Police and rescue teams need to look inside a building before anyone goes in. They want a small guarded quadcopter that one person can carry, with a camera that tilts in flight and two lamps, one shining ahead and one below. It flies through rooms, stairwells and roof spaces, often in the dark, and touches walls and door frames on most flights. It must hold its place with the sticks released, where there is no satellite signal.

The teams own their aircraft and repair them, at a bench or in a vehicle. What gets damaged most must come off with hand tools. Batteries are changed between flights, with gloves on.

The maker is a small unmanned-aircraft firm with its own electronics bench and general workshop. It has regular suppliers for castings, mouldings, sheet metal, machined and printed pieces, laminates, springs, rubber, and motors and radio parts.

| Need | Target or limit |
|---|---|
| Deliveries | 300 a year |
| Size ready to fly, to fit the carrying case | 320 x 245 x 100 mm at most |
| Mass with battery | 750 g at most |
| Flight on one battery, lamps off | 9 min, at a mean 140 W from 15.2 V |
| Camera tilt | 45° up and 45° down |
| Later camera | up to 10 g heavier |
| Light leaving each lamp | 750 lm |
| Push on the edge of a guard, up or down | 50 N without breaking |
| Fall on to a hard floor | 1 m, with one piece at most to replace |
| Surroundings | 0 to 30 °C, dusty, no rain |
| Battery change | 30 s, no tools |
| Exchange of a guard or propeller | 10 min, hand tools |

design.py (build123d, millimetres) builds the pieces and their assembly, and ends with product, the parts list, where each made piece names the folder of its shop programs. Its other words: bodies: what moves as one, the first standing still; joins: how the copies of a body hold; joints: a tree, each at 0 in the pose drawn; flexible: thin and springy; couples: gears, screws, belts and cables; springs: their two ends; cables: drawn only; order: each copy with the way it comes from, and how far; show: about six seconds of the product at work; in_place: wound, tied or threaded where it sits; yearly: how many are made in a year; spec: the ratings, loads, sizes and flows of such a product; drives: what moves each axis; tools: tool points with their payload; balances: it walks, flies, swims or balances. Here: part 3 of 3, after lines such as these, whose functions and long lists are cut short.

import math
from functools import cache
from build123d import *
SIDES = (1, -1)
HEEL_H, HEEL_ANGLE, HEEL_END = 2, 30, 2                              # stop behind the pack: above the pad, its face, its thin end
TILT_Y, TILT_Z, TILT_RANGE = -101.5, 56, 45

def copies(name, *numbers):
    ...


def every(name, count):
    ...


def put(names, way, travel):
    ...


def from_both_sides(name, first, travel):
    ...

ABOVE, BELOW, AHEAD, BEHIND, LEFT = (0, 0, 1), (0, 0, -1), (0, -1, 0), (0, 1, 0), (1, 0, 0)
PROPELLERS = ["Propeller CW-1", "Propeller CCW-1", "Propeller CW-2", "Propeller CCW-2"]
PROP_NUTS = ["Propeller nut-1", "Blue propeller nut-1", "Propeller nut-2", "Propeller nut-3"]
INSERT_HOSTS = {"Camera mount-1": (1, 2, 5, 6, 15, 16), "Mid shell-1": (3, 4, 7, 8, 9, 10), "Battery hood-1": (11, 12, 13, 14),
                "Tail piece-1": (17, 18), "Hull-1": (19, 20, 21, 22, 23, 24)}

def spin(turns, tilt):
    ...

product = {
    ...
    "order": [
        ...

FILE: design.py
        {"group": "cradle", "steps": [{"put": ["Camera cradle-1"]},
                                      *[put(f"Pivot insert-{k + 1}", (-s, 0, 0), 6) for k, s in enumerate(SIDES)],   # drawn in from the pocket by a screw
                                      put("Camera-1", BEHIND, 22), *from_both_sides("Camera screw", 1, 10), put("Tilt spring-1", (-1, 0, 0), 8)]},
        {"group": "camera head", "steps": [
            {"put": ["Camera mount-1"]}, *from_both_sides("Insert", 1, 6), *from_both_sides("Insert", 5, 6), put(copies("Insert", 15, 16), BELOW, 16),
            *[put([f"Tilt bearing outer-{k + 1}", f"Tilt bearing inner-{k + 1}"], (s, 0, 0), 10) for k, s in enumerate(SIDES)],
            put("@cradle", ABOVE, 20),
            *from_both_sides("Pivot screw", 1, 18),
            put(["Servo case-1", "Servo output-1"], ABOVE, 14), put(every("Servo screw", 2), LEFT, 22), put("Servo gear-1", LEFT, 16), put("Gear screw-1", LEFT, 16)]},
        put("@camera head", ABOVE, 36),
        put(copies("Plate screw", 5, 6), BELOW, 14),
        {"put": every("Video antenna", 2), "path": [[0, 5.5, 0], [0, 0, 25]]},
        {"put": ["Battery strap-1"], "in_place": "threaded"},
        put(every("Standoff", 4), ABOVE, 10),
        put(every("Standoff screw", 4), BELOW, 12),
        {"group": "mid body", "steps": [{"put": ["Mid shell-1"]}, *[step for k in (3, 7, 9) for step in from_both_sides("Insert", k, 6)]]},
        put("@mid body", ABOVE, 62),
        put("Nose shell-1", AHEAD, 75),
        *from_both_sides("Side screw", 1, 10), *from_both_sides("Side screw", 3, 10),
        *[{"put": [f"Guard {name}-1"], "path": [[4 * s, 0, 0], [0, 0, 32]]} for name, s in zip(("left", "right"), SIDES)],
        put(every("Guard screw", 4), ABOVE, 12),
        {"group": "spot sink", "steps": [{"put": ["Heat sink-1"]}, put(copies("Lead bush", 1, 2), AHEAD, 6), put("Thermistor-1", BEHIND, 14)]},
        {"group": "belly light", "steps": [{"put": ["Heat sink-2"]}, put(copies("Lead bush", 3, 4), BELOW, 6), put("Thermistor-2", ABOVE, 14), put("LED-2", BELOW, 8),
                                           put(copies("LED screw", 3, 4), BELOW, 8), put("Flood reflector-1", BELOW, 10)]},
        {"group": "lower hull", "steps": [
            {"put": ["Hull-1"]}, put(copies("Insert", *INSERT_HOSTS["Hull-1"]), ABOVE, 28),
            put("@spot sink", ABOVE, 30), put("LED-1", AHEAD, 8), put(copies("LED screw", 1, 2), AHEAD, 8), put("Spot reflector-1", AHEAD, 8), put("Lamp housing-1", AHEAD, 20),
            put(copies("Lamp screw", 1, 2, 3, 4), AHEAD, 28), put("@belly light", ABOVE, 30), put(copies("Lamp screw", 5, 6, 7, 8), BELOW, 16),
            put("Flow module-1", ABOVE, 30), put(copies("Board screw", 5, 6), ABOVE, 28),   # its lead is plugged in before the driver covers it
            put("Lamp driver-1", ABOVE, 20), put(copies("Board screw", 1, 2, 3, 4), ABOVE, 22)]},
        put("@lower hull", BELOW, 60),   # the leads of motors and inlet are soldered by now; supply and link are plugged in before it rises
        *[step for k in (5, 7, 9) for step in from_both_sides("Side screw", k, 10)],
        put(PROPELLERS, ABOVE, 16),
        put(PROP_NUTS, ABOVE, 10),
        {"put": ["Battery-1"], "path": [[0, 3.6, HEEL_H + 0.1], [0, 100, 0]]},
        put("Battery plug-1", BEHIND, 14),
    ],
    "show": [
        {"move": spin(2, 0), "seconds": 1, "steady": True},
        {"light": True, "move": spin(6, -TILT_RANGE), "seconds": 1.5, "steady": True},
        {"move": spin(14, TILT_RANGE), "seconds": 2.5, "steady": True},
        {"move": spin(18, 0), "seconds": 1.2, "steady": True},
    ],
    "spec": {"size": [290, 220, 90], "grams": 629, "volts": 15.2, "watts": 140, "run_hours": 0.15},
}
